**Robotic lawn mower for small gardens**

**Who and why**
- Owners of lawns up to 150 m² who don't want to mow. Our garden brand sells it; a contract maker builds it.
- It roams inside our existing boundary wire and docks by itself.

**What it must do**
- Mow for 2 hours per charge on a kept lawn, on slopes up to 15%.
- Cut at least 160 mm wide, at any height from 20 to 40 mm, set without tools.
- Pass over rounded humps of 20 mm at every height setting.
- Be carried with one hand.

**Limits**
- At most 600 × 480 × 300 mm and 8.5 kg.
- IEC 60335-2-107: stop control, stop on lifting, blade out of reach of feet.
- Lives outdoors all season: IP24.
- No fastener visible from above.
- Battery changed with a screwdriver only.

**Must fit our base station**
- 12 V system; the station charges with 0.8 A, limited to 14.4 V.
- Its round-ended tongue, 114 × 8 mm, lies level, 73 mm above the ground, and reaches 20 mm past the mower's rearmost point.
- Two sprung pins, 4 mm thick and 32 mm apart, stand 6 mm ahead of the tongue's tip.

**Volume, cost, maker**
- 20,000 a year.
- Factory cost below €160, tooling excluded.
- The maker is a plastics moulder with hand assembly. Its tools can have side slides, but no unscrewing cores. It has no plastic welding.

**Design reasoning**

**What the lawn asks of the drive**

I plan for 7.5 kg. On a 15% slope that pulls back with 7.5 × 9.81 × 0.15 = 11 N. If part of the machine slides on the ground with about 28 N and a friction of 0.5, that adds 14 N. The wheels must therefore pull 25 N. With a radius of 90 mm this is 25 × 0.09 / 2 = 1.1 N·m per wheel. Humps cost extra, so I want twice that for short moments.

**Two driven wheels and a skid**

Two driven wheels can steer by their speed difference. The third support could be a caster, but that needs a fork, a pivot and bearings, and cut grass winds into them. A moulded HDPE skid, 260 mm behind the axle, costs least.

The price of a skid is drag in a turn. Spinning on the spot takes 14 N × 0.26 m = 3.6 N·m. Two wheels at a rated 1.5 N·m, 379 mm apart, give 2 × 16.7 N × 0.19 m = 6.3 N·m. Grass can hold 0.6 × 46 N × 0.19 m = 5.2 N·m of it, so it turns.

The blade's axis lies 5 mm ahead of the axle. If the skid climbs 20 mm, the blade's centre moves by only 0.4 mm. Halfway back to the skid it would move 10 mm.

**Battery: the cost aim decides**

A lithium pack would save more than a kilogram, but costs more and needs a protection circuit. The mass limit allows a standard sealed lead-acid block: 12 V, 7 Ah, 151 × 65 × 94 mm, 2.2 kg. Two hours at 2.3 A take 4.6 Ah of it. It stands upright in the tail, behind the deck's links. There it loads the skid with 2.2 × 9.81 × 230 / 260 = 19 N, which the driven wheels lose as grip.

**Wheel drives**

A brushed 545 motor at 4,500 rpm through four stages of 12:42 gives 150:1, so 30 rpm and 0.28 m/s. From 15 mN·m at the motor, at two-thirds efficiency, come 1.5 N·m rated, and 3 N·m at peak. A worm would be shorter. At perhaps 35% efficiency, though, it would draw at least 0.8 A more on the slope, out of a budget of 2.3 A.

At peak the last mesh carries 3 / 0.02625 = 114 N over 6.9 mm of face. With module 1.25 and a form factor of 0.3, the acetal pinion sees 114 / (6.9 × 1.25 × 0.3) = 44 MPa, and half that at rated torque. Acetal and nylon wheels alternate, so that no plastic runs on itself.

The gear train lies flat in a 35.5 mm deep case of glass-filled nylon between deck and wheel. The same gearmotor, turned over, serves both sides and saves a set of moulds. A 10 mm stainless shaft runs in two 6000 bearings behind a lip seal, and a 4 mm spring pin drives the wheel.

Each wheel has 30 studs in three staggered rows, one every 12°. On a hard path the axle then bobs by only 90 × (1 − cos 6°) = 0.5 mm. The studs are TPE, moulded over a glass-filled PP wheel with a spigot inside each.

**Blade and its motor**

A disc with loose razor blades needs less power, but has pivots and wants new blades during the season. I take one stamped bar of hardened 420 stainless, 180 mm long and 1.2 mm thick, on two M4 screws. A 775 motor drives it directly at 3,800 rpm; 0.25 N·m at peak is 100 W. A belt would keep the motor low, but adds pulleys and bearings. The direct motor costs height instead, so a dome in the chassis makes room for it.

**A deck that stays level**

The deck must rise over humps. On a single hinge 191 mm behind the blade, a rise of 30 mm would tilt it by 9°, and one end of the blade would stand 28 mm above the other. Two links, 62 mm long and 30 mm apart, keep it parallel. They swing from 17° below level to 43° above, which carries the blade from 15 to 75 mm. The deck's front rim is thick and rounded, and slopes by 24°, to ride up.

The deck hangs forward of its pins: about 10 N × 130 mm / 30 mm = 43 N pushes the lower link and pulls the upper one. The lower link is therefore 62.3 mm long and the upper 61.7, which takes up the pins' play with the deck level. Two springs, each of 52 turns of 0.75 mm wire, carry about three quarters of the weight. At the 20 mm cut they are stretched by 50 mm, and 0.53 of their pull lifts: 2 × 0.14 N/mm × 50 mm × 0.53 = 7.4 N.

A knob on the left flank turns a snail cam under the upper link's arm: 270° for 35 mm, stepless, held by a spring-loaded friction washer. The cam lifts to a nominal 50 mm, because the hanging deck sags by about 5.

**Keeping water out**

The main board and the sensor board sit in a tub that forms the chassis, moulded in glass-filled PP. Its lid can't be welded on here, so it is screwed down and squeezes a 4 mm sponge ring to 2.8 mm. The drive motors reach in through the walls, each with an O-ring squeezed by a fifth. Leads enter through grommets. The panel's board has to lie outside the tub, under the hood, where the squeezed flanges of its silicone keys keep drips off. Belly, skid and key pocket can't stay dry, so they have drains.

**Stopping it**

The stop key is 36 mm across and stands 5 mm proud. It clears a latch, which drops the motors' relay without the processor. Pulling the disabling key takes the battery's fuse with it. When the tail is lifted, the skid falls 8 mm and takes a magnet away from a Hall switch. The body's front edge is 112 mm ahead of the blade's circle.

Two pick-up coils for the wire stand in the nose, 117 mm ahead of the drive motors' axes.

**How it is made**

At 20,000 a year, moulding pays for nearly every shaped piece. The hood is ASA, which keeps its colour outdoors without paint; body, belly and deck are PP. Thread-forming screws in cored holes suit tools without unscrewing cores. Strap, motor plate, blade and contacts are stamped; shafts, hubs and pinions are turned, and the pinions' teeth are hobbed. Motors, bearings, seals, battery and switches are bought.

**Assembly and service**

Gearmotors, deck, shell and belly are built separately. Boards, gearmotors and deck go onto the chassis, then the lid. The shell is lowered over it and screwed from below, the belly follows, and the wheels and the key go on last. The blade's lead has a slack loop for the deck's travel, and the charging and lift leads have one that lets the belly down.

For a new battery, undo one screw at the cleaner's tie, four at the belly and two at the strap.

**Check against the brief**

The changes named below as due before release are not yet in the model, above all the front lift switch, and more load on the driven wheels.

- Size: met, 540 × 427 × 271 mm, from nose to charging port, over the wheel caps, and from the ground to the crown.
- Mass: met, 7.5 kg by estimate.
- Cutting width: met, 180 mm. A strip of about 120 mm stays uncut along walls.
- Cutting height: 20 mm is met, as the cam goes down to a nominal 15. The top is about 45 mm when new and an estimated 41.5 after the plastic has crept; to be tested. At the knob's lowest stop the rim may drag on the ground, so that stop has to move up.
- Slope: torque met, 1.1 of 1.5 N·m. Grip is a likely miss even on dry grass: the wheels carry only about 46 N, and uphill, with the centre of mass an estimated 110 mm above the ground, 11 × 110 / 260 = 5 N of it shifts to the skid. Grass then gives at most 0.6 × 41 = 25 N, no more than the climb takes. The wheels need more load before release; grip on wet grass is to be tested then.
- Humps: travel met, at least 25 mm above any setting. The push on level ground is to be tested. With springs for half the weight and a rim of 34°, 5.8 N would be left to lift at the 20 mm cut, and the rim would resist with 1.8 × 5.8 / (1 − 1.8 × 0.21) = 17 N. With the skid, pressed down harder, that makes 34 N, while grass gives at most 0.6 × 46 = 28 N. So the springs carry more and the rim is flatter. At the 20 mm cut, 2.6 N of the deck's weight and about 0.8 N of friction in its pins are left to lift. With a friction of 0.5 the push is tan(24° + 27°) = 1.23 times what the hump bears. The links stand 12° below level there, so the push also presses the deck down, and the hump bears 3.4 / (1 − 1.23 × 0.21) = 4.6 N. The rim then resists with 5.6 N. With the skid, which is pressed down a little more, that makes 21 N, or 0.9 N·m a wheel. The hump takes 7 N off the wheels, so grass gives 0.6 × 39 = 23 N. Whether the deck hops, now that so little holds it down, is to be tested too. The skid has to climb the hump as well: a flank of 18° takes 28 × tan(18° + 27°) = 28 N, all that the grass gives. How steep the humps are has to be asked of the buyer; steeper ones need less load on the skid. Up a 15% slope, which takes 11 N more, the wheels would slip on such a hump at the lowest cuts: a likely miss. How to put more load on them has to be worked out before release.
- Two hours: to be tested; with a new battery it holds up to 2.3 A. Age takes capacity, so a lower draw or a larger block has to be worked out. At the drives' rated torque, expect one hour.
- 150 m²: to be tested. Two hours sweep 0.18 × 0.28 × 7,200 = 363 m², or 2.4 random passes.
- Boundary wire: not shown. The buyer has to tell us the wire's signal, and coils and sensor board must be matched to it.
- IEC 60335-2-107: stop on lifting is missed at the nose; the rest is to be tested. Carried by the nose, the skid leaves the ground late, so the tilt sensor must act first. But it has to allow a 15% slope, and by then the nose is 0.15 × 467 = 70 mm up and a foot could reach the blade. Before release the front needs a lift switch of its own that drops the relay; as the wheels are fixed, it may cost a sprung body. The skid's magnet is 2 mm thick, so that its field after the drop is about 7 mT, under half of the switch's 15 mT limit; 3 mm would leave about 10 mT. That it still closes the switch at rest, with an estimated 60 mT where 35 are needed, has to be measured.
- IP24: to be tested.
- One-hand carrying: met, by a grip behind the nose, 110 mm wide.
- Hidden fasteners: met; the hood is screwed from below.
- Battery change: met, seven cross-head screws; the new battery must come with its own glued foam pad.
- Base station: met. The slot leaves the tongue 4.5 mm to each side and 2.5 mm up and down, and the pins stay on the contacts, pressed in by 1.3 mm. Whether it docks that deep each time is to be tested. A full charge takes at least 7 / 0.8 = 8.8 hours.
- Maker's limits: met; no moulded threads, no welds.
- Cost: not costed; parts, moulding and labour have to be priced before release. The lead-acid battery, brushed motors, skid and shared gearmotor serve it.

design.py (build123d, millimetres) builds the pieces and their assembly, and ends with product, the parts list, where each made piece names the folder of its shop programs. Its other words: bodies: what moves as one, the first standing still; joins: how the copies of a body hold; joints: a tree, each at 0 in the pose drawn; flexible: thin and springy; stops: copies that meet at the end of a range; loops: pins that close a linkage; couples: gears, screws, belts and cables; rolls: how it runs on the floor; springs: their two ends; cables: drawn only; order: each copy with the way it comes from, and how far; show: about six seconds of the product at work; along: threaded on before the wire is fixed; yearly: how many are made in a year; spec: the ratings, loads, sizes and flows of such a product; drives: what moves each axis; tools: tool points with their payload. Part 1 of 4:

FILE: design.py
"""Robotic lawn mower: two driven front wheels, a skid, and one blade under a floating deck.
X points forward, Y to the mower's left, Z up; the origin lies on the ground under the axle."""
from functools import cache
from math import acos, asin, atan2, cos, degrees, hypot, pi, radians, sin, tan

from build123d import *


# ---------------------------------------------------------------- sizes
WALL = 3.0  # of the large mouldings
THIN = 2.4  # of the small ones
RIB = 1.6
DRAFT = 1.0
LEAD_IN = 0.4
PRESS = 0.06  # of steel in plastic
SIDES = (-1, 1)  # right, left
UP, DOWN = (0, 0, 1), (0, 0, -1)
# Thread-forming screws by diameter: pilot, clearance hole, boss
PILOT = {2.9: 2.3, 3.5: 2.8, 4.2: 3.3}
CLEAR = {2.9: 3.2, 3.5: 3.9, 4.2: 4.6}
BOSS = {2.9: 6.2, 3.5: 7.4, 4.2: 8.6}

AXLE_Z = 90

# Seam between hood and body, seen from the side: x, z
SEAM = [(-360, 137), (-300, 137), (-250, 139), (-200, 144), (-165, 153), (-125, 170), (-90, 188), (-50, 207), (-5, 215),
        (41, 205), (86, 187), (130, 174), (170, 170), (260, 170)]
SEAM_GAP = 0.4

# Hood sections: x, crown z, centre band y z, crease angle there, brow y z, foot y z (below the seam), bulge of the flank
HOOD_ROWS = [
    (-306, 127, 42, 120, 8, 62, 113, 83, 94, 1),
    (-288, 149, 51, 142, 9, 79, 129, 105, 99, 2),
    (-258, 179, 62, 173, 10, 101, 151, 131, 106, 3),
    (-220, 210, 69, 207, 10, 115, 175, 150, 114, 4),
    (-180, 236, 72, 233, 9, 121, 196, 160, 124, 4),
    (-140, 254, 72, 251, 7, 121, 218, 164, 139, 4),
    (-95, 267, 72, 264, 4, 119, 239, 165, 163, 3),
    (-50, 271, 70, 269, 1, 113, 253, 165, 186, 3),
    (-5, 271, 66, 268, 0, 103, 258, 165, 197, 3),
    (40, 267, 62, 262, 0, 91, 251, 156, 192, 2),
    (80, 254, 57, 248, 0, 88, 234, 140, 177, 2),
    (115, 232, 52, 226, 0, 93, 207, 121, 159, 2),
    (146, 200, 46, 194, 0, 94, 174, 110, 140, 1),
    (172, 159, 40, 154, 0, 90, 136, 104, 110, 1),
]
BROW_BLEND = 4
NOSE_NOTCH = [(190, 115), (137, 55, 9), (139.5, 0, 500)]  # left half, in plan
NOSE_LIP, LIP_PROUD = [(56, 27, 20), (104, -40)], 1.2  # the raised lip round it: y and distance up the slope, left half
LIP_AT, LIP_SLOPE = (152, 0, 191), 55

# Body stations from nose to tail: foot x y, knee x y z, shoulder x y z, seam x y, bulge of the flank, step at the knee
BODY_ROWS = [
    ((207, 0), (202, 0, 132), (188, 0, 160), (166, 0), 0, 1.5),
    ((204, 57), (198, 56, 130), (183, 53, 160), (163, 44), 0, 1.5),
    ((194, 105), (189, 103, 122), (165, 102, 163), (153, 79), 1, 1.5),
    ((170, 142), (167, 140, 102), (139, 141, 169), (122, 108), 3, 1.5),
    ((144, 167), (142, 166, 85), (115, 164, 176), (93, 125), 4, 1.3),
    ((112, 192), (111, 190, 84), (85, 183, 185), (60, 138), 4, 0),
    ((56, 209), (56, 207, 81), (47, 191, 199), (28, 146), 3, 0),
    ((0, 213), (0, 211, 78), (1, 192, 208), (-5, 151), 3, 0),
    ((-56, 208), (-56, 206, 74), (-47, 191, 196), (-46, 152), 3, 0),
    ((-110, 193), (-110, 191, 72), (-92, 188, 160), (-90, 154), 1, 0),
    ((-164, 179), (-164, 177, 75), (-148, 175, 131), (-140, 154), 1, 0),
    ((-220, 163), (-219, 161, 77), (-209, 160, 119), (-198, 147), 0, 0),
    ((-271, 133), (-270, 131, 77), (-260, 131, 114), (-243, 124), 0, 0),
    ((-311, 92), (-309, 91, 77), (-300, 89, 112), (-277, 84), 0, 0),
    ((-329, 46), (-327, 46, 77), (-319, 45, 112), (-293, 42), 0, 0),
    ((-333, 0), (-331, 0, 77), (-324, 0, 112), (-298, 0), 0, 0),
]
HEM_FRONT, HEM_ARCH, HEM_REAR = 76, 62, 68  # heights of the body's lower edge
BELLY_X = -179  # where the belly begins
ARCH_R, ARCH_Y, ARCH_CORNER = 103, 190, 9
ARCH_BAND, ARCH_PROUD = 12, 1.2  # the flat rim round each arch
BEAD_H, BEAD = 3.5, 0.9  # along the lower edge
SHOULDER_BULGE = 2
LEDGE_OUT, LEDGE_IN = 4, 11  # the hood's seat, to each side of the seam
GRIP_X, GRIP_Y, GRIP_R = 171.5, 75, 170  # the hand reaches in behind the body's nose
STRIPE_Y, STRIPES, STRIPE_PITCH, STRIPE_W, STRIPE_DEPTH = 54, 5, 2.4, 1.2, 0.5
HOOD_SCREWS = [(124, 86, 175.5), (-6, 135, 215), (-244, 104, 139.5)]  # x, y, top of the body's pad
PAD_D = 18
BODY_SCREWS = [(112, 158, 158), (-103, 153, 164)]  # x, y, top of the chassis' tower
BELLY_SCREWS = [(-198, 140, 124), (-255, 117, 116)]  # x, y, top of the belly's well
WELL_D = 10  # takes the screw's head and the driver

# Grille in plan: tips, the middle of the outer and the inner edge
GRILLE_REAR, GRILLE_HEEL, GRILLE_TIP = (8, 100), (22, 107), (99, 94)
GRILLE_OUTER, GRILLE_INNER = (60, 102), (58, 87.5)
SLATS, SLAT_X, SLAT_PITCH, SLAT = 8, 19, 9.3, 1.5
GRILLE_BASE, GRILLE_FALL = 243, 0.37  # its underside: height at x = 0, and fall a millimetre
GRILLE_SCREWS = [(32, 86, 238), (68, 81.5, 224.5)]

# Handle scoop
SCOOP_MOUTH = [(51, 201, 8), (71, 170, 20), (71, 148, 8)]  # y, z, corner radius
SCOOP_BACK, SCOOP_R = [(131, 207), (117, 172), (128, 142)], 150  # x, z of an arc, and its sweep in plan
SCOOP_RIBS, SCOOP_RIB_PITCH = 15, 6.5

PANEL_X, PANEL_W, PANEL_L, PANEL_Z, PANEL_PROUD = -185, 128, 58, 207, 0.3
PANEL_EAR_Y = 70
PANEL_BOARD = (40, 106, 211)  # length, width, underside
PANEL_BOARD_HOLES = [(0, -48.5), (0, -5), (0, 48.5)]  # a screw to each side of each key keeps its flange squeezed
STOP_KEY, START_KEY = (23, 36, 5), (-28, 22, 2)  # y, diameter, height over the panel; IEC 60335-2-107 stop: 35 wide, 700 mm2, raised 5
BUTTONS = (STOP_KEY, START_KEY)
BUTTON_SLOPE, BUTTON_CROWN, SWITCH_H = 24, 100, 5
BUTTON_PEG, BUTTON_PEG_TURN = 2, 45
BUTTON_FLANGE = 2  # squeezed by a fifth
LAMP_X, LAMP_Y, LAMP_PITCH, LAMP_D, LIGHT_PIPE = -200, -6, 6, 3, 10
PANEL_NOTCH = 20  # passes the lead's 7-pole plug
GUTTER = (5, 3)  # round that notch: reach from the wall, height of its lip
KEY_PLAN = [(-267, 14, 7), (-290, 20, 3)]  # left half
KEY_NOTCH = (-278, 14)  # for a finger: depth to x, half width
KEY_Z, FUSE_X, SOCKET_EAR_Y = 141, -272, 27
SOCKET_Z = KEY_Z + 2.5  # the socket stands clear of the water on the pocket's floor
GATE_PAD, KEY_DRAIN, DRAIN_D = (-283, 0, 137.4), (-283, 11), 5  # in the floor of the key's pocket
FUSE = (5.2, 19, 12.4, 6.5)  # ISO 8820-3 ATO blade fuse: thickness, width, height, blades

# Belly, skid, battery and charging port
BELLY_Z, BELLY_LEAN = 31, 3
SKID_X, SKID_Y, BELLY_EDGE_Y = -219, 108, 172
SKID_ROWS = [(31, [(-220, 107, 6), (-298, 107, 24), (-328, 48, 90)]), (22, [(-224, 104, 6), (-296, 104, 24), (-325, 46, 88)]),
             (0, [(-247, 72, 6), (-281, 72, 14), (-292, 34, 50)])]  # z, left half of the outline
SKID_SCREWS = [(-250, 58), (-273, 40)]  # the skid hangs on four posts
SKID_DROP, SKID_COLLAR, SKID_WASHER = 8, 7, (4.3, 12, 1)  # its fall when the mower is lifted; height of its guides; ISO 7093 M4
SKID_SPRING_X, SKID_SPRING = -262, (13, 0.8, BELLY_Z - WALL)  # outside, wire, fitted length; it presses with 4 N
LIFT_X, LIFT_SENSOR, LIFT_SCREW_Y, MAGNET = -283, (11, 30, 3), 11, (8, 2)  # Hall switch over the skid's magnet
MAGNET_PRESS = 0.2  # more than its moulded seat scatters
BELLY_DRAINS, SKID_DRAIN = [(-236, 110), (-278, 110)], (-276, 60)
BELLY_GATE, BELLY_BOSS = (-242, 0), 6  # the sprue's stub and the sensor's bosses hang inside the skid
BATTERY, BATTERY_X, BATTERY_Z = (65, 151, 94), -230, 56  # 12 V 7 Ah block, 4.8 mm tabs
BUTTRESS_Y, BUTTRESS_Z = 64, 108  # behind the battery, to above its middle
PAD_T, STRAP_W, STRAP_T, STRAP_Y, STRAP_Z = 3, 18, 1.5, 88, 66
PORT_Z, PORT_W, PORT_H = 73, 164, 34
TAIL_X, TAIL_R = -333.5, 215  # the port's face in plan
SLOT_W, SLOT_H, SLOT_X = 124, 14, -308
PORT_SCREW_Y, PORT_SEAT = 71, -302
CONTACT_Y, CONTACT_L, CONTACT_W, CONTACT_T = 27, 40, 10, 0.8
CONTACT_TAB, CONTACT_TAB_W, CONTACT_NECK = 14, 6.3, 4  # DIN 46244 tab 6.3 x 0.8

# Wheel, along its axis from the inner face
WHEEL_Y, WHEEL_W, DRUM_R, STUD_R = 168, 43, 76.5, 90
STUD_ROWS, STUDS, STUD_ROOT, STUD_TIP = (35, 21, 7), 10, 12.5, 8.5
TREAD, RIM_T, SPIGOT = 2, 2.5, (4.4, 8.5)  # the soft tread is moulded over the rim, which has a spigot in each stud
WHEEL_TURN = 89  # of the first stud, from straight ahead
WEB_Z, HUB_Z, HUB_D, WHEEL_RIBS = 31, 14, 16, 6
WHEEL_RINGS = [(23, 3), (36, 16)]  # radius, lower end; the first keeps grass from the seal
CAP_R, CAP_Z, CAP_T, CAP_CROWN = 72, 41, 2.2, 45.5
CAP_RECESS_R, CAP_LOBE_R, CAP_LOBE, CAP_BADGE_R, CAP_TURN = 52, 65, (17, 11), 19, -9  # lobe: half angles at root and tip
CAP_DIMPLE = (58, 185, 4)  # radius, angle, diameter
TAB_ANGLE, TAB_T, BARB, BARB_Z = 10, 1.5, 0.6, 26

# Gearmotor: U from the axle to the motor, W outward from the chassis
GEARBOX_Y, GEARBOX_ANGLE, CASE_W = 128, 62, 35.5
PINION_TEETH, WHEEL_TEETH, SHIFT, BACKLASH = 12, 42, 0.35, 0.16
MODULES = (0.8, 0.8, 1.0, 1.25)  # from the motor to the axle
LAYERS = [(5.5, 10.5), (11.5, 17.5), (18.5, 25.5), (26.5, 34.5)]  # W of each stage's wheel
PINION_W = (7.5, 7.9, 7.9)  # of the three compound gears
STAGE_ANGLES = (21, -56, 51)  # from the axle to the third, second and first pin
GEAR_PIN_D, GEAR_PIN_L, GEAR_PIN_W = 4, 35, (0.8, 3, 3)
CASE_EARS, EAR_T = [(70, 34), (88, 26)], 4
CASE_GASKET, CASE_REBATE = 1.5, 1  # the square sponge cord is squeezed by a third
CASE_R = (20, 21.6, 21.6, 26, 31.5)  # of the case round the motor, the three pins and the axle
BEARING = (10, 26, 8, 15.1)  # 6000: bore, outside, width, inner ring
END_FLOAT = 0.3  # of the wheel's shaft with its bearings
SEAL, SEAL_W = (10, 19, 7), 45.5  # DIN 3760 lip seal, and its place
GEAR_SEAT_D, GEAR_FLATS = 14, 10.2
DRIVE_PIN, WHEEL_PLAY = (4, 30), 0.2  # ISO 8752 spring pin across the shaft; end play of the wheel
WHEEL_WASHER, WHEEL_RING = (10.5, 20, 2), (8, 16, 1)  # ISO 7089 M10; DIN 6799 8
DRIVE_MOTOR = (35.8, 50, 13, 3.17, 25)  # size 545: can, length, boss, shaft, M3 hole spacing
MOTOR_RING, RING_POCKET = 2.5, (3, 2)  # cord of the O-ring round the can; width and depth of its pocket, which the gear case's back shuts
CASE_CORE, RING_CORE = 3.4, (2.4, 0.7)  # holes that core the cover's bosses; the one by the O-ring is smaller and lies so much further out

# Chassis
TUB_PLAN = [(100, 80, 12), (70, 114, 12), (-158, 114, 12), (-199, 84, 12)]  # left half
FLOOR_Z, SHELF_Z, RIM_Z, STEP_X = 122, 160, 192, -112
TUB_WALL = 3.8  # at the floor; it thins with the draft
DOME_X, DOME_R, DOME_Z = -2, 39, 188
FLOOR_RIBS = [(90, 112), (135, 150), (180, 109), (225, 150), (270, 112)]  # angle and reach from the dome
SHELF_RIB = (24, 30)  # over each of the links' lugs: height, and length of its top
LID_SCREWS, COLUMN_OUT = [(108, 62), (-11, 122), (-130, 122), (-207, 58)], 8
LID_Z, LID_GASKET = RIM_Z + 2.8, 4  # the lid's underside; its square sponge gasket is squeezed by 30%
# Each grommet comes on its lead, and its hole passes the lead's plug
GROMMETS, GROMMET_HOLE, TWIN_PITCH = [(-133, -55), (-157, -55), (-177, -55)], 14, 3.4  # blade motor, battery, charging port with lift sensor
COIL_GROMMET, COIL_HOLE = (70, 64), 10
LID_GROMMET, LID_HOLE = (-76, 8), 18
LID_VENT, VENT_HOLE = (-177, 40), 16  # over the buzzer
POWER_WIRE, CHARGE_WIRE, PANEL_CABLE, SENSOR_CABLE, SHIELDED_CABLE = 2.4, 1.8, 4, 3, 3.5
LIFT_LANE = -3.4  # of the lift sensor's lead, beside the charging pair
MAIN_BOARD = (94, 116, -143, 20, 172)  # length, width, middle x y, underside
MAIN_BOARD_HOLES = [(-42, -53), (-42, 53), (24, -53), (24, 0), (24, 53)]
MAIN_SOCKETS = {"right drive": -35, "panel": -12, "sensors": 9, "left drive": 32}  # y of each, at the board's front edge
SIDE_SOCKETS = {"charge": -33, "battery": -17, "blade": 10, "lift": 37}  # x of each, at its right edge
SENSOR_SOCKET = 20
SENSOR_BOARD = (28, 90, 70, 0, 134)
SENSOR_BOARD_HOLES = [(8, -30), (8, 30)]
COIL_AT, COIL, COIL_SCREW = (155, 64), (13, 18, 2.5), 14  # loop coil in the nose: diameter, height, flange; distance of its screw
BOARD_T, BOARD_CORNER = 1.6, 3

# Deck linkage and height setting
CUT_Z, FLOAT, BLADE_X = 45, 30, 5  # cutting height as drawn, travel to each side of it
DECK_SAG = 5  # the snail lifts so much higher, since the hanging deck gives under its weight
LINK_L, PIVOT_X, PIVOT_Z = 62, -186, (78, 108)
LINK_RISE = 12  # of the deck's pins over the pivots as drawn, so that the links are never steep where the deck is pushed low
LUG_Y, RAIL_Y, RAIL_T, EYE_R, PIN_D = 80, 84, 4, 7, 6
LINK_RIB_X, LINK_RIB_H, BRACES = 20, 6, 8  # a cross rib so far from each eye, and slanted ribs between the two
LINK_PRESET = 0.3  # the pushed lower link is so much longer and the pulled upper one shorter: their pins' play is taken up with the deck level
HINGE_PIN, HINGE_RING = (PIN_D, 12, 8.4, 10, 2), (5, 11, 0.7)  # diameter, length, grip, head and its height; DIN 6799 5: groove, outside, thickness
ARM_R, ARM_ANGLE, ARM_PEG_D = 32, 58, 8
KNOB_X, KNOB_Z, KNOB_D, KNOB_TURN = -145, 128, 36, 270
CAM_Y, CAM_W, CAM_LUG_Y, CAM_LUG_R, CAM_STOP_D = 93, 8, 109.8, 11, 8
JOURNAL_D, JOURNAL_Y, CAM_END_Y, CAM_FLATS = 10, 125.5, 137, 7
KNOB_SPRING = (14.5, 1.4, 10)  # outside, wire, fitted length; it presses with 35 N
KNOB_WASHER = (10.5, 20, 2)  # ISO 7089 M10
SHROUD_Y, SHROUD_BORE, KNOB_Y = 184, KNOB_D + 1, (176, 194)  # the shroud is the knob's outer bearing
SPRING_Y, SPRING_X, SPRING_D, SPRING_WIRE, HOOK_IN = 121, (-22, -99), 8, 0.75, 1.1  # 52 turns; the pair carries three quarters of the deck

# Deck, from the blade's axis and its cutting edges
CEILING, BOWL_R, DECK_R, DECK_Y, DECK_LIP = 35, 66, 177, 112, 26
RIM_PROFILE = [(103, -9, 6), (126, -9, 36), (DECK_R, 14, 6)]  # radius, z, corner radius
DECK_REAR, SKIRT_REAR, WING_X = -121, -137, (58, 78)
POCKETS = [(0, 15, 19), *((side * 32, 17, 26) for side in SIDES), *((side * 55, 11, 6) for side in SIDES)]  # angle, inner and outer half width
POCKET_R, POCKET_Z = (90, 170), 0
DECK_DRAIN_R, DECK_DRAINS = 115, (15, 45, 65)  # one in each hollow between the pockets: radius, and angles to each side
DECK_STOPS, LEAD_GRIP = (-62, 36), (-92, -80)
DECK_RIBS, DECK_RIB_H, DECK_RIB_R = (0, 40, 80, 115, 165, 195, 245, 280, 320), 7, (41, 90)
EAR_RIB_X, EAR_RIB_RUN = 10, 25  # a rib runs from each ear to here, and falls to the bowl over its last stretch
MOTOR_PLATE = (84, 2)  # diameter and thickness
BLADE_MOTOR = (42.3, 66, 17.5, 5, 29)  # size 775: can, length, boss, shaft, M4 hole spacing
MOTOR_CAP_R, MOTOR_CAP_H, CAP_SCREW_R, CAP_SCREWS = 26, 70, 34, (0, 120, 240)
CAP_VENTS = (15, 8)  # radius of their circle, diameter
BLADE_L, BLADE_W, BLADE_T, BLADE_TIP, BLADE_SCREWS = 180, 35, 1.2, 7, 18
CRANK_X, CRANK, CRANK_ANGLE, BEND_R, BLADE_FLANGE = 49, 6, 25, 2.5, (84, 6)
BEVEL, BEVEL_X, BLADE_TURN = 25, 66, 34
HUB_R, HUB_H, SLINGER_R, PILOT_D = 14, 20, 19, 8
RETAINER_R, RETAINER_Z, RETAINER_CUP = 53, 27.5, (27, 14.5)  # cup: radius, lower end
RING_R, FINGERS, FINGER_R, FINGER_PITCH = (42.3, 66), 9, 89, 34
STROKE, GUIDE_X, GUIDE_D = (-7.5, 2.2), -60, 5  # room for the cleaner to slide along x; its guide peg
TAIL_EYE, TIE_L, TIE_PIN_D, CLIP_Z = (-151, 2), 46, 4, 44
CLIP_PLAN, CLIP_SEAT, CLIP_SCREW_X = [(-197, 5.5), (-213, 11, 1.5)], 35, -206  # left half
TIE_Y = (2.3, 5.3)  # faces of the links
TIE_PIN, TIE_RING = (TIE_PIN_D, 13.5, 10.7, 6.5, 1.2), (3.2, 7, 0.6)  # DIN 6799 3.2

# Worked out
DECK_AT = (BLADE_X, 0, CUT_Z)
DECK_TOP = CEILING + WALL
LINK_TILT = degrees(asin(LINK_RISE / LINK_L))
PIN_X = PIVOT_X + LINK_L * cos(radians(LINK_TILT))
LOWER_EYES, UPPER_EYES = ((-way * LINK_PRESET / 2, LINK_L + way * LINK_PRESET / 2) for way in (1, -1))  # along each link
DECK_PINS = [(PIN_X - BLADE_X, z + LINK_RISE - CUT_Z) for z in PIVOT_Z]
*SWING, SAG_SWING = [degrees(asin((LINK_RISE + rise) / LINK_L)) - LINK_TILT for rise in (-FLOAT, FLOAT, DECK_SAG)]
KNOB_RATE = KNOB_TURN / (FLOAT + DECK_SAG)  # degrees for a millimetre of cutting height
KNOB_RANGE = [-DECK_SAG * KNOB_RATE, FLOAT * KNOB_RATE]
EYE = (TAIL_EYE[0] + BLADE_X, TAIL_EYE[1] + CUT_Z)
CLIP_AT = (EYE[0] - (TIE_L ** 2 - (EYE[1] - CLIP_Z) ** 2) ** 0.5, CLIP_Z)
MOTOR_Z = CEILING  # the blade motor's face, on its plate
STAGE = WHEEL_TEETH / PINION_TEETH
WEB_W = WHEEL_Y + WEB_Z - GEARBOX_Y
GROOVE_W = WEB_W + WALL + WHEEL_WASHER[2] + WHEEL_PLAY
SHAFT_END = GROOVE_W + 3.3
PIN_TURN = CAP_TURN + 30
POST_Z = BELLY_Z + SKID_COLLAR + SKID_DROP
HUB_Z0 = CRANK + BLADE_T


# ---------------------------------------------------------------- drafted features
def slope(angle=DRAFT):
    return tan(radians(angle))


def polar(r, angle):
    return r * cos(radians(angle)), r * sin(radians(angle))


def both(points):
    """Points of the left side, with their mirror images."""
    return [(p[0], side * p[1], *p[2:]) for p in points for side in SIDES]


def outline(half):
    """A closed outline from its left half."""
    return [*half, *((x, -y, *r) for x, y, *r in reversed(half) if y)]


def facing(half):
    """A closed cross profile (y, z) from its left half."""
    return [*half, *((-y, *rest) for y, *rest in reversed(half) if y)]


def peg(at, d, length, way=UP, draft=0.5):
    """A round boss or core pin, d across at its foot and narrowing along its way."""
    plane = Plane(at, z_dir=way)
    return Solid.make_cone(d / 2, d / 2 - length * slope(draft), length, plane) if draft else Solid.make_cylinder(d / 2, length, plane)


def polygon(points, r=0):
    """A face in XY; r rounds all corners, a third number only that one."""
    with BuildSketch() as sketch:
        area = sum(a[0] * b[1] - a[1] * b[0] for a, b in zip(points, [*points[1:], points[0]]))
        Polygon(*[p[:2] for p in (points if area > 0 else points[::-1])], align=None)
        for p in points:
            if radius := p[2] if len(p) > 2 else r:
                fillet(sketch.vertices().sort_by_distance((*p[:2], 0))[0], radius)
    return sketch.face()


def oblong(x0, x1, y0, y1, r=0):
    return polygon([(x0, y0), (x1, y0), (x1, y1), (x0, y1)], r)


def stadium(w, h, x=0.0, y=0.0, turn=0):
    with BuildSketch() as sketch:
        with Locations((x, y)):
            SlotOverall(w, h, rotation=turn)
    return sketch.face()


def grown(face, by):
    return Face(face.outer_wire().offset_2d(by)) if by else face


def prism(face, z0, z1, draft=DRAFT, plane=Plane.XY):
    """The face at height z0 over the plane, narrowing toward z1."""
    face = face.moved(Pos(0, 0, z0))
    if face.normal_at().Z * (z1 - z0) < 0:
        face = -face
    solid = Solid.extrude_taper(face, (0, 0, z1 - z0), draft) if draft else Solid.extrude(face, (0, 0, z1 - z0))
    return solid.moved(plane.location)


def across(face, y0, y1, draft=0):
    """A side profile (x, z) drawn from y0 to y1."""
    return prism(face, -y0, -y1, draft, Plane.XZ)


def along(face, x0, x1, draft=0):
    """A cross profile (y, z) drawn from x0 to x1."""
    return prism(face, x0, x1, draft, Plane.YZ)


def block(x0, x1, y0, y1, z0, z1):
    return Solid.make_box(abs(x1 - x0), abs(y1 - y0), abs(z1 - z0), Plane((min(x0, x1), min(y0, y1), min(z0, z1))))


def post(at, d, length, way=UP, draft=0.5):
    """A boss that is d across at its free end, and widens along its way to the wall."""
    return peg(at, d, length, way, -draft)


def seat_bore(at, d, depth, way=UP, draft=0.0):
    """A bore from its mouth inward, with a lead-in."""
    r = d / 2
    return turned([(0, 0), (r + LEAD_IN, 0), (r, LEAD_IN), (r - depth * slope(draft), depth), (0, depth)]).moved(Plane(at, z_dir=way).location)


def pilot(at, size, depth, way=UP):
    """The cored hole for a thread-forming screw."""
    return seat_bore(at, PILOT[size] + 0.1, depth, way, 0.5)


def flatted(d, flats):
    """A round with two flats, which face X."""
    with BuildSketch() as sketch:
        Circle(d / 2)
        Rectangle(flats, 2 * d, mode=Mode.INTERSECT)
    return sketch.face()


def round_about(circles):
    """The outline that a band takes round circles (x, y, r), listed anticlockwise."""
    ways = [degrees(atan2(b[1] - a[1], b[0] - a[0]) - acos((a[2] - b[2]) / hypot(b[0] - a[0], b[1] - a[1]))) for a, b in zip(circles, [*circles[1:], circles[0]])]
    arcs = []
    for (x, y, r), before, after in zip(circles, [ways[-1], *ways], ways):
        turn = (after - before) % 360
        arcs.append(Edge.make_three_point_arc(*(Vector(x, y) + Vector(polar(r, before + turn * k / 2)) for k in range(3))))
    return Face(Wire([edge for a, b in zip(arcs, [*arcs[1:], arcs[0]]) for edge in (a, Edge.make_line(a @ 1, b @ 0))]))


def spun(shape, angles):
    return [shape.rotate(Axis.Z, angle) for angle in angles]


def rib(a, b, z0, z1, root=RIB, draft=0.5):
    """A rib from a to b in plan, standing on z0."""
    plane = Plane((*a, 0), x_dir=(b[0] - a[0], b[1] - a[1], 0), z_dir=UP)
    return prism(oblong(0, hypot(b[0] - a[0], b[1] - a[1]), -root / 2, root / 2), z0, z1, draft, plane)


def turned(profile, r=0, angle=360):
    """A profile (radius, z) revolved about Z."""
    return Solid.revolve(polygon(profile, r).moved(Plane.XZ.location), angle, Axis.Z)


# ---------------------------------------------------------------- the skin
@cache
def seam_line():
    return Edge.make_spline([(x, 0, z) for x, z in SEAM], parameters=[x for x, _ in SEAM])


def seam_z(x):
    return seam_line().geom_adaptor().Value(x).Z()


@cache
def under_seam(lift=0.0):
    """All that lies below the seam."""
    top = seam_line().moved(Pos(0, -260, lift))
    a, b = top @ 0, top @ 1
    corners = [b, Vector(b.X, b.Y, -20), Vector(a.X, a.Y, -20), a]
    return Solid.extrude(Face(Wire([top, *(Edge.make_line(p, q) for p, q in zip(corners, corners[1:]))])), (0, 520, 0))


def hood_section(row):
    """Control points of the left half: crown, band, shoulder, brow blend and flank, each a parabola."""
    x, crown, band_y, band_z, crease, brow_y, brow_z, foot_y, foot_z, bulge = row
    band, brow, foot = Vector(x, band_y, band_z), Vector(x, brow_y, brow_z), Vector(x, foot_y, foot_z)
    fall = tan(atan2(2 * (crown - band_z), band_y) + radians(crease))
    shoulder = band + Vector(0, 1, -fall) * ((brow_y - band_y) / 2)
    flank = (brow + foot) / 2 + Vector(1, 0, 0).cross(foot - brow).normalized() * (2 * bulge)
    before, after = (brow + (p - brow).normalized() * BROW_BLEND for p in (shoulder, flank))
    return [Vector(x, 0, 2 * crown - band_z), band, shoulder, before, brow, after, flank, foot]


@cache
def hood_form(inset=0.0):
    """The hood as a solid that runs on below the seam; inset: that far under its surface."""
    net = [hood_section(row) for row in HOOD_ROWS]
    sections = []
    for i, points in enumerate(net):
        back, ahead = net[max(i - 1, 0)], net[min(i + 1, len(net) - 1)]
        moved = []
        for j, p in enumerate(points):
            inner = points[j - 1] if j else points[1] - Vector(0, 2 * points[1].Y, 0)
            outer = points[min(j + 1, len(points) - 1)]
            way = (p - inner).normalized() + ((outer - p).normalized() if outer != p else Vector())
            normal = Vector(1, 0, 0).cross(way).normalized()
            run = ahead[j] - back[j]
            moved.append(p - normal * (inset * hypot(1, run.dot(normal) / run.X)) + Vector((0.2 * inset * ((i > 0) - (i < len(net) - 1))), 0, 0))
        full = [Vector(p.X, -p.Y, p.Z) for p in moved[:0:-1]] + moved
        floor = [Vector(p.X, p.Y, 70 - inset) for p in (full[-1], full[0])]
        corners = [full[-1], *floor, full[0]]
        sections.append(Wire([*(Edge.make_bezier(*full[k:k + 3]) for k in range(0, len(full) - 1, 2)), *(Edge.make_line(a, b) for a, b in zip(corners, corners[1:]))]))
    return Solid.make_loft(sections)


def half_ring(points):
    """A curve through points of the left half, from nose to tail, square to the middle plane at both."""
    ways = [Vector(0, way * (8 * near.Y - far.Y) / 6, 0) for way, near, far in ((1, points[1], points[2]), (-1, points[-2], points[-3]))]
    return Edge.make_spline(points, ways, parameters=list(range(len(points))), scale=False)


def ring(points):
    return Wire([half_ring(points), half_ring(points).mirror(Plane.XZ)])


def finer(points):
    """Twice as many points on the same ring."""
    curve = half_ring([Vector(*p) for p in points]).geom_adaptor()
    return [Vector(curve.Value(k / 2)) for k in range(2 * len(points) - 1)]


def ring_ways(points):
    """The direction of a ring at each of its points."""
    return [Vector(0, 1, 0), *((b - a).normalized() for a, b in zip(points, points[2:])), Vector(0, -1, 0)]


def widened(points, by, z=None):
    """A ring moved outward in plan; z gives its height from x."""
    moved = [p + w.cross(Vector(UP)).normalized() * by for p, w in zip(points, ring_ways(points))]
    return [Vector(p.X, p.Y, z(p.X)) for p in moved] if z else moved


def hem_z(x):
    steps = [(-400, HEM_REAR), (BELLY_X, HEM_REAR), (-ARCH_R, HEM_ARCH), (ARCH_R, HEM_FRONT), (400, HEM_FRONT)]
    return next(a[1] + (b[1] - a[1]) * (x - a[0]) / (b[0] - a[0]) for a, b in zip(steps, steps[1:]) if x <= b[0])


def banded(bands):
    """A solid from bands of rings, bottom to top; each band is smooth, and meets the next in a crease."""
    left = [Shell.make_loft([Wire([half_ring(r)]) for r in band], len(band) == 2).face() for band in bands]
    solid = Solid(Shell([*left, *(face.mirror(Plane.XZ) for face in left), Face(ring(bands[0][0])), Face(ring(bands[-1][-1]))]))
    return solid.fix()


@cache
def body_rings():
    """Foot, knee, shoulder and seam, and the flank's bulge and the knee's step at each of their points."""
    foot, knee, shoulder, seam = (finer([row[k] for row in BODY_ROWS]) for k in range(4))
    bulge, step = ([(BODY_ROWS[k // 2][n] + BODY_ROWS[(k + 1) // 2][n]) / 2 for k in range(len(foot))] for n in (4, 5))
    return foot, knee, shoulder, seam, bulge, step


def band_normals(low, high):
    return [w.cross(b - a).normalized() for a, b, w in zip(low, high, ring_ways([(a + b) / 2 for a, b in zip(low, high)]))]


def step_over(knee, flank, step):
    """The ring just over the knee, where the nose steps in."""
    return [a + (b - a).normalized() * 4 - n * k for a, b, n, k in zip(knee, flank, band_normals(knee, flank), step)]


@cache
def body_form(inset=0.0):
    """The body as a solid that runs on below its hem; inset: that far under its surface."""
    foot, knee, shoulder, seam, bulge, step = body_rings()
    ledge = widened(seam, LEDGE_OUT, seam_z)
    flank = [(a + b) / 2 + n * k for a, b, n, k in zip(knee, shoulder, band_normals(knee, shoulder), bulge)]
    fender = [(a + b) / 2 + n * SHOULDER_BULGE for a, b, n in zip(shoulder, ledge, band_normals(shoulder, ledge))]
    rings = [widened(foot, -BEAD / 2, hem_z), knee, flank, shoulder, fender, ledge, widened(seam, -LEDGE_IN - 2 * inset, seam_z)]
    if inset:
        normals = [band_normals(a, b) for a, b in zip(rings, rings[1:])]
        rings = [[p - (m + n) * (inset / (1 + m.dot(n))) for p, m, n in zip(r, below, above)] for r, below, above in zip(rings, normals[:1] + normals, normals + normals[-1:])]
        rings[0] = widened(foot, -BEAD / 2 - inset, lambda x: hem_z(x) - 1)
        stepped = step_over(rings[1], rings[2], step)
        lower = [[widened(rings[0], 0.5, lambda x: 50 - inset), rings[0]], rings[:2], [rings[1], stepped], [stepped, *rings[2:4]]]
    else:
        bead, neck = widened(foot, 0, lambda x: hem_z(x) + BEAD_H), widened(foot, -BEAD, lambda x: hem_z(x) + BEAD_H + BEAD)
        stepped = step_over(knee, flank, step)
        lower = [[widened(foot, 0.6, lambda x: 50), bead], [bead, neck], [neck, knee], [knee, stepped], [stepped, flank, shoulder]]
    lip = [p - Vector(0, 0, 2 * WALL) for p in rings[6]]
    middle = [Vector(p.X / 2, p.Y / 2, 180 if inset else 90) for p in rings[6]]
    upper = [[rings[6], middle]] if inset else [[rings[6], lip], [lip, middle]]
    form = banded([*lower, rings[3:6], rings[5:7], *upper])
    flat = ARCH_Y - inset
    return form & along(polygon(facing([(flat + 150 * slope(), -10), (flat - 150 * slope(), 290)])), -400, 300)


@cache
def under_hem(lift=0.0):
    """All that lies below the body's lower edge and inside its arches."""
    r, lean = ARCH_R + lift, 8
    with BuildSketch() as side:
        with BuildLine():
            arch = ThreePointArc(*((polar(r, a)[0], AXLE_Z + polar(r, a)[1]) for a in (lean, 90, 180 - lean)))
            front, rear = ((side * (r - (z - AXLE_Z) * sin(radians(lean))) / cos(radians(lean)), z) for side, z in ((1, HEM_FRONT + lift), (-1, HEM_ARCH + lift)))
            Polyline(arch @ 1, rear, (BELLY_X, HEM_REAR + lift), (-400, HEM_REAR + lift), (-400, -20), (300, -20), (300, HEM_FRONT + lift), front, arch @ 0)
        make_face()
        fillet([side.vertices().sort_by_distance((*p, 0))[0] for p in (front, rear)], ARCH_CORNER - lift)
    return across(side.face(), -260, 260)


def port_notch(gap):
    return along(stadium(PORT_W + 2 * gap, PORT_H + 2 * gap, 0, PORT_Z), -345, -285)


def port_arch(gap):
    """The body's notch over the charging port, open below."""
    r = PORT_H / 2 + gap
    return along(polygon(facing([(PORT_W / 2 + gap + 0.6, 40), (PORT_W / 2 + gap, PORT_Z + r, r)])), -345, -285)


def height_in(form, x, y):
    """Where a plumb line from above meets a form."""
    return max(point.Z for point, _ in form.find_intersection_points(Axis((x, y, 0), UP)))


# ---------------------------------------------------------------- shells
def stripes(side):
    """Cutters for a group of fine grooves that run over the nose, from the knee to the seam."""
    _, knee, shoulder, seam, _, _ = body_rings()
    top, crease = height_in(body_form(), seam[2].X + LEDGE_OUT + 2, STRIPE_Y), shoulder[2]
    path = [Vector(seam[2].X + LEDGE_OUT + 2, 0, top)] + [Vector(x, 0, height_in(body_form(), x, STRIPE_Y)) for x in (crease.X - 8, crease.X - 0.2, crease.X + 6, knee[2].X - 4.5)]
    normals = [(b - a).cross(Vector(0, 1, 0)).normalized() for a, b in zip(path, path[1:])]
    normals = [(m + n) / (1 + m.dot(n)) for m, n in zip(normals[:1] + normals, normals + normals[-1:])]
    floor, air = ([p + n * k for p, n in zip(path, normals)] for k in (-STRIPE_DEPTH, 3))
    groove = across(polygon([(p.X, p.Z) for p in floor + air[::-1]]), -STRIPE_W / 2, STRIPE_W / 2)
    lean = (shoulder[3].X - shoulder[1].X) / (shoulder[3].Y - shoulder[1].Y)
    return [groove.moved(Pos(lean * k * STRIPE_PITCH, side * (STRIPE_Y + k * STRIPE_PITCH), 0)) for k in range(-(STRIPES // 2), STRIPES // 2 + 1)]


def knob_shroud(d):
    return peg((KNOB_X, SHROUD_Y, KNOB_Z), d, 30, (0, -1, 0), -2)


def grip_round(inset=0.0):
    return peg((GRIP_X - GRIP_R, 0, 130), 2 * (GRIP_R - inset), 90, UP, 0).rotate(Axis((GRIP_X - GRIP_R, 0, 0), UP), 90)


def arch_band(side):
    """The flat rim round a wheel arch."""
    r, lean, face = ARCH_R + ARCH_BAND, 8, ARCH_Y + ARCH_PROUD
    arch = Edge.make_three_point_arc(*((polar(r, a)[0], AXLE_Z + polar(r, a)[1]) for a in (lean, 90, 180 - lean)))
    corners = [arch @ 1, *(Vector(way * (r + (AXLE_Z - 55) * sin(radians(lean))) / cos(radians(lean)), 55) for way in SIDES), arch @ 0]
    band = across(Face(Wire([arch, *(Edge.make_line(a, b) for a, b in zip(corners, corners[1:]))])), side * (ARCH_Y - 12), side * (face + 5))
    return band & along(polygon(facing([(face + 150 * slope(), -10), (face - 150 * slope(), 290)])), -200, 200)


def grip_cut():
    return grip_round() & block(120, 180, -GRIP_Y, GRIP_Y, 150, 185)


@cache
def make_body():
    bosses = both(BODY_SCREWS + BELLY_SCREWS)
    with BuildPart() as body:
        add(body_form())
        add([arch_band(side) for side in SIDES])
        add(knob_shroud(SHROUD_BORE + 2 * THIN + 1))
        add(body_form(WALL).cut(*(post(at, BOSS[4.2], 35) for at in bosses)), mode=Mode.SUBTRACT)
        add([under_hem(), port_arch(0.3), grip_cut()], mode=Mode.SUBTRACT)
        add(peg((KNOB_X, SHROUD_Y + 1, KNOB_Z), SHROUD_BORE, 36, (0, -1, 0), 1), mode=Mode.SUBTRACT)
        add([peg((x, y, z), PAD_D, WALL, DOWN, 0) for x, y, z in both(HOOD_SCREWS)])
        add([peg((x, y, z + 2), CLEAR[3.5], 8, DOWN, 0) for x, y, z in both(HOOD_SCREWS)], mode=Mode.SUBTRACT)
        add([pilot((x, y, z), 4.2, height_in(body_form(WALL), x, y) - z - 0.8) for x, y, z in bosses], mode=Mode.SUBTRACT)
        add([groove for side in SIDES for groove in stripes(side)], mode=Mode.SUBTRACT)
    return body.part


def grille_plan(grow=0.0):
    """A lens with a blunt heel."""
    with BuildSketch() as plan:
        with BuildLine():
            RadiusArc(GRILLE_REAR, GRILLE_HEEL, 18)
            ThreePointArc(GRILLE_HEEL, GRILLE_OUTER, GRILLE_TIP)
            ThreePointArc(GRILLE_TIP, GRILLE_INNER, GRILLE_REAR)
        make_face()
        if grow:
            offset(amount=grow)
    return plan.face()


def panel_plan(grow=0.0):
    return stadium(PANEL_W + 2 * grow, PANEL_L + 2 * grow, PANEL_X, 0, 90)


def key_pocket(grow=0.0):
    """The key's pocket in the hood, wider at its mouth."""
    return prism(grown(polygon(outline(KEY_PLAN)), 0.7 + grow), 185, KEY_Z - grow, 0.5)


def nose_lip():
    """The raised, bevelled lip round the handle's mouth."""
    plane = Plane(LIP_AT, x_dir=(0, 1, 0), z_dir=(sin(radians(LIP_SLOPE)), 0, cos(radians(LIP_SLOPE))))
    return prism(polygon(facing(NOSE_LIP)), -22, 8, 20, plane) & hood_form(-LIP_PROUD)


def hood_bosses():
    """Screw size, x, y and the boss's lower end."""
    ear = [THIN] + [0] * (len(HOOD_SCREWS) - 1)  # the scoop's ears lie under the front pair
    return [*((3.5, *at) for at in both([(x, y, z + t) for (x, y, z), t in zip(HOOD_SCREWS, ear)])),
            *((2.9, *at) for at in both([*GRILLE_SCREWS, (PANEL_X, PANEL_EAR_Y, PANEL_Z + THIN), (FUSE_X, SOCKET_EAR_Y, KEY_Z - THIN)]))]


@cache
def make_hood():
    window = prism(grille_plan(0.7), 200, 270, 0)
    with BuildPart() as hood:
        add(hood_form())
        add(nose_lip())
        add(hood_form(WALL).cut(key_pocket(THIN), *(post(at, BOSS[size], 45) for size, *at in hood_bosses())), mode=Mode.SUBTRACT)
        add(under_seam(SEAM_GAP), mode=Mode.SUBTRACT)
        add([prism(polygon(outline(NOSE_NOTCH)), 150, 230, 0), window, window.mirror(Plane.XZ), prism(panel_plan(0.2), 200, 270, 0), key_pocket()], mode=Mode.SUBTRACT)
        add(post(GATE_PAD, 7, 2))
        add([peg((x, y, KEY_Z + 1), DRAIN_D, 5, DOWN, 0) for x, y in both([KEY_DRAIN])], mode=Mode.SUBTRACT)
        add(block(FUSE_X - 4.8, FUSE_X + 4.8, -11.3, 11.3, KEY_Z - 5, KEY_Z + 1), mode=Mode.SUBTRACT)
        add([pilot((x, y, z), size, height_in(hood_form(WALL), x, y) - z - 1) for size, x, y, z in hood_bosses()], mode=Mode.SUBTRACT)
    return hood.part


def under_grille(lift=0.0):
    return across(polygon([(x, GRILLE_BASE + lift - GRILLE_FALL * x) for x in (-40, 150)] + [(150, 150), (-40, 150)]), -160, 160)


@cache
def make_left_grille():
    edges = [GRILLE_REAR[0], *(SLAT_X + k * SLAT_PITCH for k in range(SLATS)), GRILLE_TIP[0]]
    slots = Solid.make_loft([grille_plan(grow).outer_wire().moved(Pos(0, 0, z)) for grow, z in ((-1.6, 200), (-0.8, 262))], ruled=True)
    with BuildPart() as grille:
        add(Solid.make_loft([grille_plan(grow).outer_wire().moved(Pos(0, 0, z)) for grow, z in ((0.68, 204), (-0.07, 262))], ruled=True))
        for a, b in zip(edges, edges[1:]):
            base = GRILLE_BASE - GRILLE_FALL * (a + b) / 2
            add(slots & prism(oblong(a + SLAT / 2 - 0.1, b - SLAT / 2 + 0.1, 60, 130), base + 26, base - 5, 0.7), mode=Mode.SUBTRACT)
        add(hood_form(-0.2), mode=Mode.INTERSECT)
        add([prism(stadium(16, 9.5, x, y + 3.2, 90), z, z - 12, -1).cut(slots) for x, y, z in GRILLE_SCREWS])
        add(under_grille(), mode=Mode.SUBTRACT)
        add([post((x, y, z - THIN), 6.2, 10, DOWN, 1) for x, y, z in GRILLE_SCREWS], mode=Mode.SUBTRACT)
        add([peg((x, y, z), CLEAR[2.9], 5, DOWN, 0) for x, y, z in GRILLE_SCREWS], mode=Mode.SUBTRACT)
    return grille.part


def make_right_grille():
    return mirror(make_left_grille(), Plane.XZ)


def scoop_room(grow=0.0):
    """The hollow of the handle scoop, or what lies that far round it."""
    centre = SCOOP_BACK[1][0] + SCOOP_R
    back = Edge.make_three_point_arc(*((x - grow, 0, z) for x, z in SCOOP_BACK))
    corners = [back @ 1, Vector(centre, 0, SCOOP_BACK[-1][1]), Vector(centre, 0, SCOOP_BACK[0][1]), back @ 0]
    axis = Axis((centre, 0, 0), UP)
    bowl = Solid.revolve(Face(Wire([back, *(Edge.make_line(a, b) for a, b in zip(corners, corners[1:]))])).rotate(axis, -60), 120, axis)
    return along(grown(polygon(facing(SCOOP_MOUTH)), grow), GRIP_X + 2, 105, DRAFT) & bowl


@cache
def make_scoop():
    x, y, z = HOOD_SCREWS[0]
    ribs = [block(100, 150, k * SCOOP_RIB_PITCH - 0.6, k * SCOOP_RIB_PITCH + 0.6, 153, 197) for k in range(-(SCOOP_RIBS // 2), SCOOP_RIBS // 2 + 1)]
    with BuildPart() as scoop:
        add(scoop_room(THIN))
        add([along(oblong(side * 62, side * (y + 6), z - 0.3, z + THIN + 0.3), x + 34, x - 5, 0.5) for side in SIDES])
        add(scoop_room().cut(*(r.cut(scoop_room(-0.8)) for r in ribs)), mode=Mode.SUBTRACT)
        add([prism(polygon([(x - 6, side * y - 2.3), (x + 2.2, side * y - 2.1, 1.9), (x + 2.2, side * y + 2.1, 1.9), (x - 6, side * y + 2.3)]), z - 2, z + 5, 0) for side in SIDES], mode=Mode.SUBTRACT)
        add(hood_form(WALL + 0.4), mode=Mode.INTERSECT)
        add(grip_round(0.8), mode=Mode.INTERSECT)
    return scoop.part


def panel_holes():
    return [*(peg((PANEL_X, y, 260), d + 1.7, 60, DOWN, 0.8) for y, d, _ in BUTTONS),
            *(peg((LAMP_X, LAMP_Y + k * LAMP_PITCH, 260), LAMP_D + 0.1, 44, DOWN, 0) for k in (-1, 0, 1))]


@cache
def make_panel():
    board_top = PANEL_BOARD[2] + BOARD_T
    inside = [*(post((PANEL_X, y, board_top + 0.8 * BUTTON_FLANGE), d + 4, 40, UP, 1) for y, d, _ in BUTTONS),
              *(post((PANEL_X, y, board_top), BOSS[2.9], 40) for _, y in PANEL_BOARD_HOLES)]
    with BuildPart() as panel:
        add(prism(panel_plan(), PANEL_Z, 262, 0.8))
        add(hood_form(-PANEL_PROUD), mode=Mode.INTERSECT)
        add([prism(stadium(20, 10, PANEL_X, side * (PANEL_EAR_Y - 5), 90), PANEL_Z, PANEL_Z + THIN, 0) for side in SIDES])
        add(panel_gutter())
        add((prism(panel_plan(-2), PANEL_Z - 1, 262, 0.8) & hood_form(THIN - PANEL_PROUD)).cut(*inside), mode=Mode.SUBTRACT)
        add(panel_holes(), mode=Mode.SUBTRACT)
        add([pilot((PANEL_X, y, board_top), 2.9, 17) for _, y in PANEL_BOARD_HOLES], mode=Mode.SUBTRACT)
        add([peg((PANEL_X, side * PANEL_EAR_Y, PANEL_Z), CLEAR[2.9], 5, UP, 0) for side in SIDES], mode=Mode.SUBTRACT)
        add(panel_notch(), mode=Mode.SUBTRACT)
    return panel.part


def panel_notch(grow=0.0):
    """For the plug of the panel's lead."""
    half = PANEL_NOTCH / 2 + grow
    return along(polygon(facing([(half + 0.5, PANEL_Z - 1), (half, PANEL_Z + 15 + grow, 3 + grow)])), PANEL_X + 23, PANEL_X + 35).moved(Pos(0, LAMP_Y, 0))


def panel_gutter():
    """A collar with a lip: rain that runs down the panel's wall goes round the notch, clear of lead and plug."""
    wall, (reach, lip) = PANEL_X + PANEL_L / 2, GUTTER
    return [prism(oblong(x, wall + reach, -PANEL_W / 2, PANEL_W / 2), PANEL_Z, PANEL_Z + 25, 0.5) & panel_notch(grow) for x, grow in ((wall - 1, RIB), (wall + reach - RIB, RIB + lip))]


def button(y, d, proud):
    """A domed silicone key that stands on the panel's board, with a stem over its switch."""
    normal = Vector(-sin(radians(BUTTON_SLOPE)), 0, cos(radians(BUTTON_SLOPE)))
    face = Vector(0, 0, height_in(hood_form(-PANEL_PROUD), PANEL_X, y) - PANEL_BOARD[2] - BOARD_T)
    crown, under = (Solid.make_sphere(r).moved(Plane(face + normal * (proud - BUTTON_CROWN), x_dir=(0, 0, -1), z_dir=(0, 1, 0)).location) for r in (BUTTON_CROWN, BUTTON_CROWN - 2.2))
    with BuildPart() as key:
        add(peg((0, 0, 0), d, 45) & crown)
        fillet(key.faces().filter_by(GeomType.SPHERE).edges(), 1.5)
        Cylinder(d / 2 + 2, BUTTON_FLANGE, align=(Align.CENTER, Align.CENTER, Align.MIN))
        add((peg((0, 0, 0), d - 3, 45) & under).cut(post((0, 0, SWITCH_H + 0.3), 5, 40)), mode=Mode.SUBTRACT)
        add([peg((side * (d / 2 + 0.2), 0, 0), BUTTON_PEG, BOARD_T + 1, DOWN, 0).rotate(Axis.Z, BUTTON_PEG_TURN) for side in SIDES])
    return key.part


def make_stop_button():
    return button(*STOP_KEY)


def make_start_button():
    return button(*START_KEY)


def key_plan():
    front, (rear, half, _) = KEY_PLAN
    return polygon(outline([front, (rear, half, 2.5), (rear, KEY_NOTCH[1], 2.5), (KEY_NOTCH[0], 0, 4)]))

@cache
def make_key():
    t, w, h, _ = FUSE
    back = FUSE_X - t / 2 - 0.2
    with BuildPart() as key:
        add(prism(key_plan(), SOCKET_Z, 185, 0.7))
        add(hood_form(-0.8), mode=Mode.INTERSECT)
        # A closed bell holds the fuse against two ribs and seats on the socket's seal
        ribs = [rib((back - 1, side * w / 4), (FUSE_X + 8, side * w / 4), 185, SOCKET_Z + h) for side in SIDES]
        bell = prism(grown(key_plan(), -1.9), SOCKET_Z, 185, 0.7) & prism(oblong(back, FUSE_X + 10, -25, 25), SOCKET_Z, 185, 0.7)
        # Behind it the key is open, so that a fingertip hooks under its skin
        hook = prism(polygon(outline([(back - 1.6, KEY_NOTCH[1] + 0.5), (KEY_PLAN[1][0] - 2, KEY_PLAN[1][1] - 2.5)])), SOCKET_Z, 185, 0.7)
        add([(bell & hood_form(1.6)).cut(*ribs), hook & hood_form(1.6)], mode=Mode.SUBTRACT)
        add(prism(oblong(back, FUSE_X + t / 2 + 0.2, -w / 2 - 0.2, w / 2 + 0.2), SOCKET_Z, SOCKET_Z + h, 0.5), mode=Mode.SUBTRACT)
    return key.part


@cache
def belly_form(inset=0.0):
    """The belly as a solid that runs on above its rim; inset: that far under its surface."""
    foot = body_rings()[0]
    top = HEM_REAR + 10 + inset
    wall = banded([[widened(foot, (z - HEM_REAR) * slope(BELLY_LEAN) - 0.2 - inset, lambda x: z) for z in (20, top)]])
    floor, rise = BELLY_Z + inset, HEM_REAR - BELLY_Z

    def flank(foot_at, rim_at):
        """A sloping facet: its foot and a point far above the rim."""
        run = rim_at - foot_at
        start = foot_at - inset * tan(atan2(rise, run) / 2)
        return (start, floor), (start + 2 * run, floor + 2 * rise)

    return wall & along(polygon(facing(list(flank(SKID_Y, BELLY_EDGE_Y)))), -340, -120) & across(polygon([(-340, floor), *flank(SKID_X, BELLY_X), (-340, floor + 2 * rise)]), -200, 200)


def belly_well(x, y, top, grow=0.0):
    return post((x, y, top - WALL + grow * WALL / THIN), WELL_D + 2 * grow, top - 20, DOWN)


def spring_seat(z, length):
    """A ring that stands inside an end of the skid's spring."""
    d, way = SKID_SPRING[0] - 2 * SKID_SPRING[1] - 0.4, UP if length > 0 else DOWN
    return peg((SKID_SPRING_X, 0, z), d, abs(length), way, 2).cut(post((SKID_SPRING_X, 0, z), d - 4, abs(length), way))


@cache
def make_belly():
    length, width, _ = BATTERY
    x0, x1, floor, seat = BATTERY_X - length / 2, BATTERY_X + length / 2, BELLY_Z + 1, BATTERY_Z
    wells, guide = both(BELLY_SCREWS), BOSS[4.2] + 0.9
    buttress = across(polygon([(x0 + 0.2, floor), (x0 - 0.5, BUTTRESS_Z), (x0 - 6, BUTTRESS_Z), (x0 - 24, floor)]), -100, 100)
    inside = [*(belly_well(*at, THIN) for at in wells),
              *(rib((x0 - 3, y), (x1 - 3, y), floor, seat, 2.2) for y in (-72, -24, 24, 72)),
              *(rib((x0 + 2, side * BUTTRESS_Y), (x0 - 26, side * BUTTRESS_Y), floor, BUTTRESS_Z + 1, 3) & buttress for side in SIDES),
              *(rib((x1 + 0.7, y), (x1 + 14, y), floor, HEM_REAR - 1.5, 2.4) for y in (-40, 40)),
              *(rib((x, y), (x + 14, y), floor, seat + 22, 2.6) for x in (x0 + 2, x1 - 20) for y in (-width / 2 - 1.8, width / 2 + 1.8)),
              *(post((BATTERY_X, side * STRAP_Y, STRAP_Z), BOSS[4.2], STRAP_Z - floor, DOWN) for side in SIDES),
              *(post((x, y, BELLY_Z + SKID_COLLAR), guide + 4, SKID_COLLAR - 1, DOWN) for x, y in both(SKID_SCREWS))]
    with BuildPart() as belly:
        add(belly_form())
        add(block(-340, -100, -200, 200, HEM_REAR - 0.3, 120), mode=Mode.SUBTRACT)
        add(belly_form(WALL), mode=Mode.SUBTRACT)
        add([feature.cut(block(-340, -100, -200, 200, 0, HEM_REAR - 1).cut(belly_form(WALL / 2))) for feature in inside])
        # Bosses for the tie's clip and the lift sensor, and the seat of the skid's spring
        add([peg((CLIP_SCREW_X, 0, CLIP_SEAT + 10), BOSS[3.5] + 0.2, reach, way) for reach, way in ((10, DOWN), (4, UP))])
        add([spring_seat(BELLY_Z, -4), peg((*BELLY_GATE, BELLY_Z), 4.5, BELLY_BOSS, DOWN), *(peg((LIFT_X, side * LIFT_SCREW_Y, BELLY_Z), BOSS[2.9], BELLY_BOSS, DOWN) for side in SIDES)])
        add([pilot((CLIP_SCREW_X, 0, CLIP_SEAT), 3.5, 12), *(pilot((LIFT_X, side * LIFT_SCREW_Y, BELLY_Z + WALL), 2.9, 7.5, DOWN) for side in SIDES)], mode=Mode.SUBTRACT)
        add([rib((PORT_SEAT + 1.5, side * (PORT_SCREW_Y - 8)), (PORT_SEAT + 1.5, side * (PORT_SCREW_Y + 8)), floor, PORT_Z + 5, 3.7) for side in SIDES])
        add([along(polygon([(y - 2.1, PORT_Z - 2.1, 1.9), (y + 2.1, PORT_Z - 2.1, 1.9), (y + 2.3, PORT_Z + 6), (y - 2.3, PORT_Z + 6)]), PORT_SEAT - 2, PORT_SEAT + 5) for y in (-PORT_SCREW_Y, PORT_SCREW_Y)], mode=Mode.SUBTRACT)
        add([port_notch(0.3) & block(-345, PORT_SEAT - 3, -90, 90, 40, 100), *(belly_well(*at) for at in wells)], mode=Mode.SUBTRACT)
        add([peg((x, y, z - 5), CLEAR[4.2], 8, UP, 0) for x, y, z in wells], mode=Mode.SUBTRACT)
        add([post((x, y, BELLY_Z), guide, SKID_COLLAR) for x, y in both(SKID_SCREWS)], mode=Mode.SUBTRACT)
        add([peg((x, y, BELLY_Z - 1), DRAIN_D, 10, UP, 0) for x, y in both(BELLY_DRAINS)], mode=Mode.SUBTRACT)
        add([pilot((BATTERY_X, side * STRAP_Y, STRAP_Z), 4.2, STRAP_Z - floor - 3, DOWN) for side in SIDES], mode=Mode.SUBTRACT)
    return belly.part


def skid_form(inset=0.0):
    (top, first), middle, (_, last) = SKID_ROWS
    rows = [(top + inset, first, inset), (middle[0] + inset / 2, middle[1], 1.15 * inset), (inset, last, inset / 3)]
    return Solid.make_loft([polygon(outline([(x + (-by if k == 0 else by if k == 2 else by / 2), y - by * (k < 2), r) for k, (x, y, r) in enumerate(half)])).outer_wire().moved(Pos(0, 0, z)) for z, half, by in rows], ruled=True)


@cache
def make_skid():
    """It carries the tail, and drops away from the belly when the mower is lifted."""
    front, top = SKID_ROWS[0][1][0][0], BELLY_Z - 0.3
    with BuildPart() as skid:
        add([skid_form(), block(front - 2, front, -3, 3, BELLY_Z - 1.6, BELLY_Z)])  # with a land for the gate
        add(skid_form(WALL), mode=Mode.SUBTRACT)
        add([post((x, y, POST_Z), BOSS[4.2], POST_Z - 1, DOWN) for x, y in both(SKID_SCREWS)])
        add([spring_seat(WALL, 6), post((LIFT_X, 0, top), MAGNET[0] + 4, top - 1, DOWN), *(rib((SKID_SPRING_X, side * 12), (SKID_SPRING_X, side * 66), 1, 14, 2.2) for side in SIDES)])
        add([hole for x, y in both(SKID_SCREWS) for hole in (pilot((x, y, POST_Z), 4.2, 17, DOWN), peg((x, y, 0), 5.5, POST_Z - 19.5))], mode=Mode.SUBTRACT)
        add([seat_bore((LIFT_X, 0, top), MAGNET[0] - MAGNET_PRESS, MAGNET[1], DOWN), peg((LIFT_X, 0, top), MAGNET[0] - 1.2, top - WALL, DOWN)], mode=Mode.SUBTRACT)
        add([peg((x, y, -1), DRAIN_D, WALL + 2, UP, 0) for x, y in both([SKID_DRAIN])], mode=Mode.SUBTRACT)
    return skid.part


def tail_round(inset=0.0):
    return peg((TAIL_X + TAIL_R, 0, 40), 2 * (TAIL_R - inset), 70, UP, 0).rotate(Axis((TAIL_X + TAIL_R, 0, 0), UP), 90)


def port_slot(grow=0.0):
    return along(stadium(SLOT_W + 2 * grow, SLOT_H + 2 * grow, 0, PORT_Z), TAIL_X - 5, SLOT_X + grow, DRAFT)
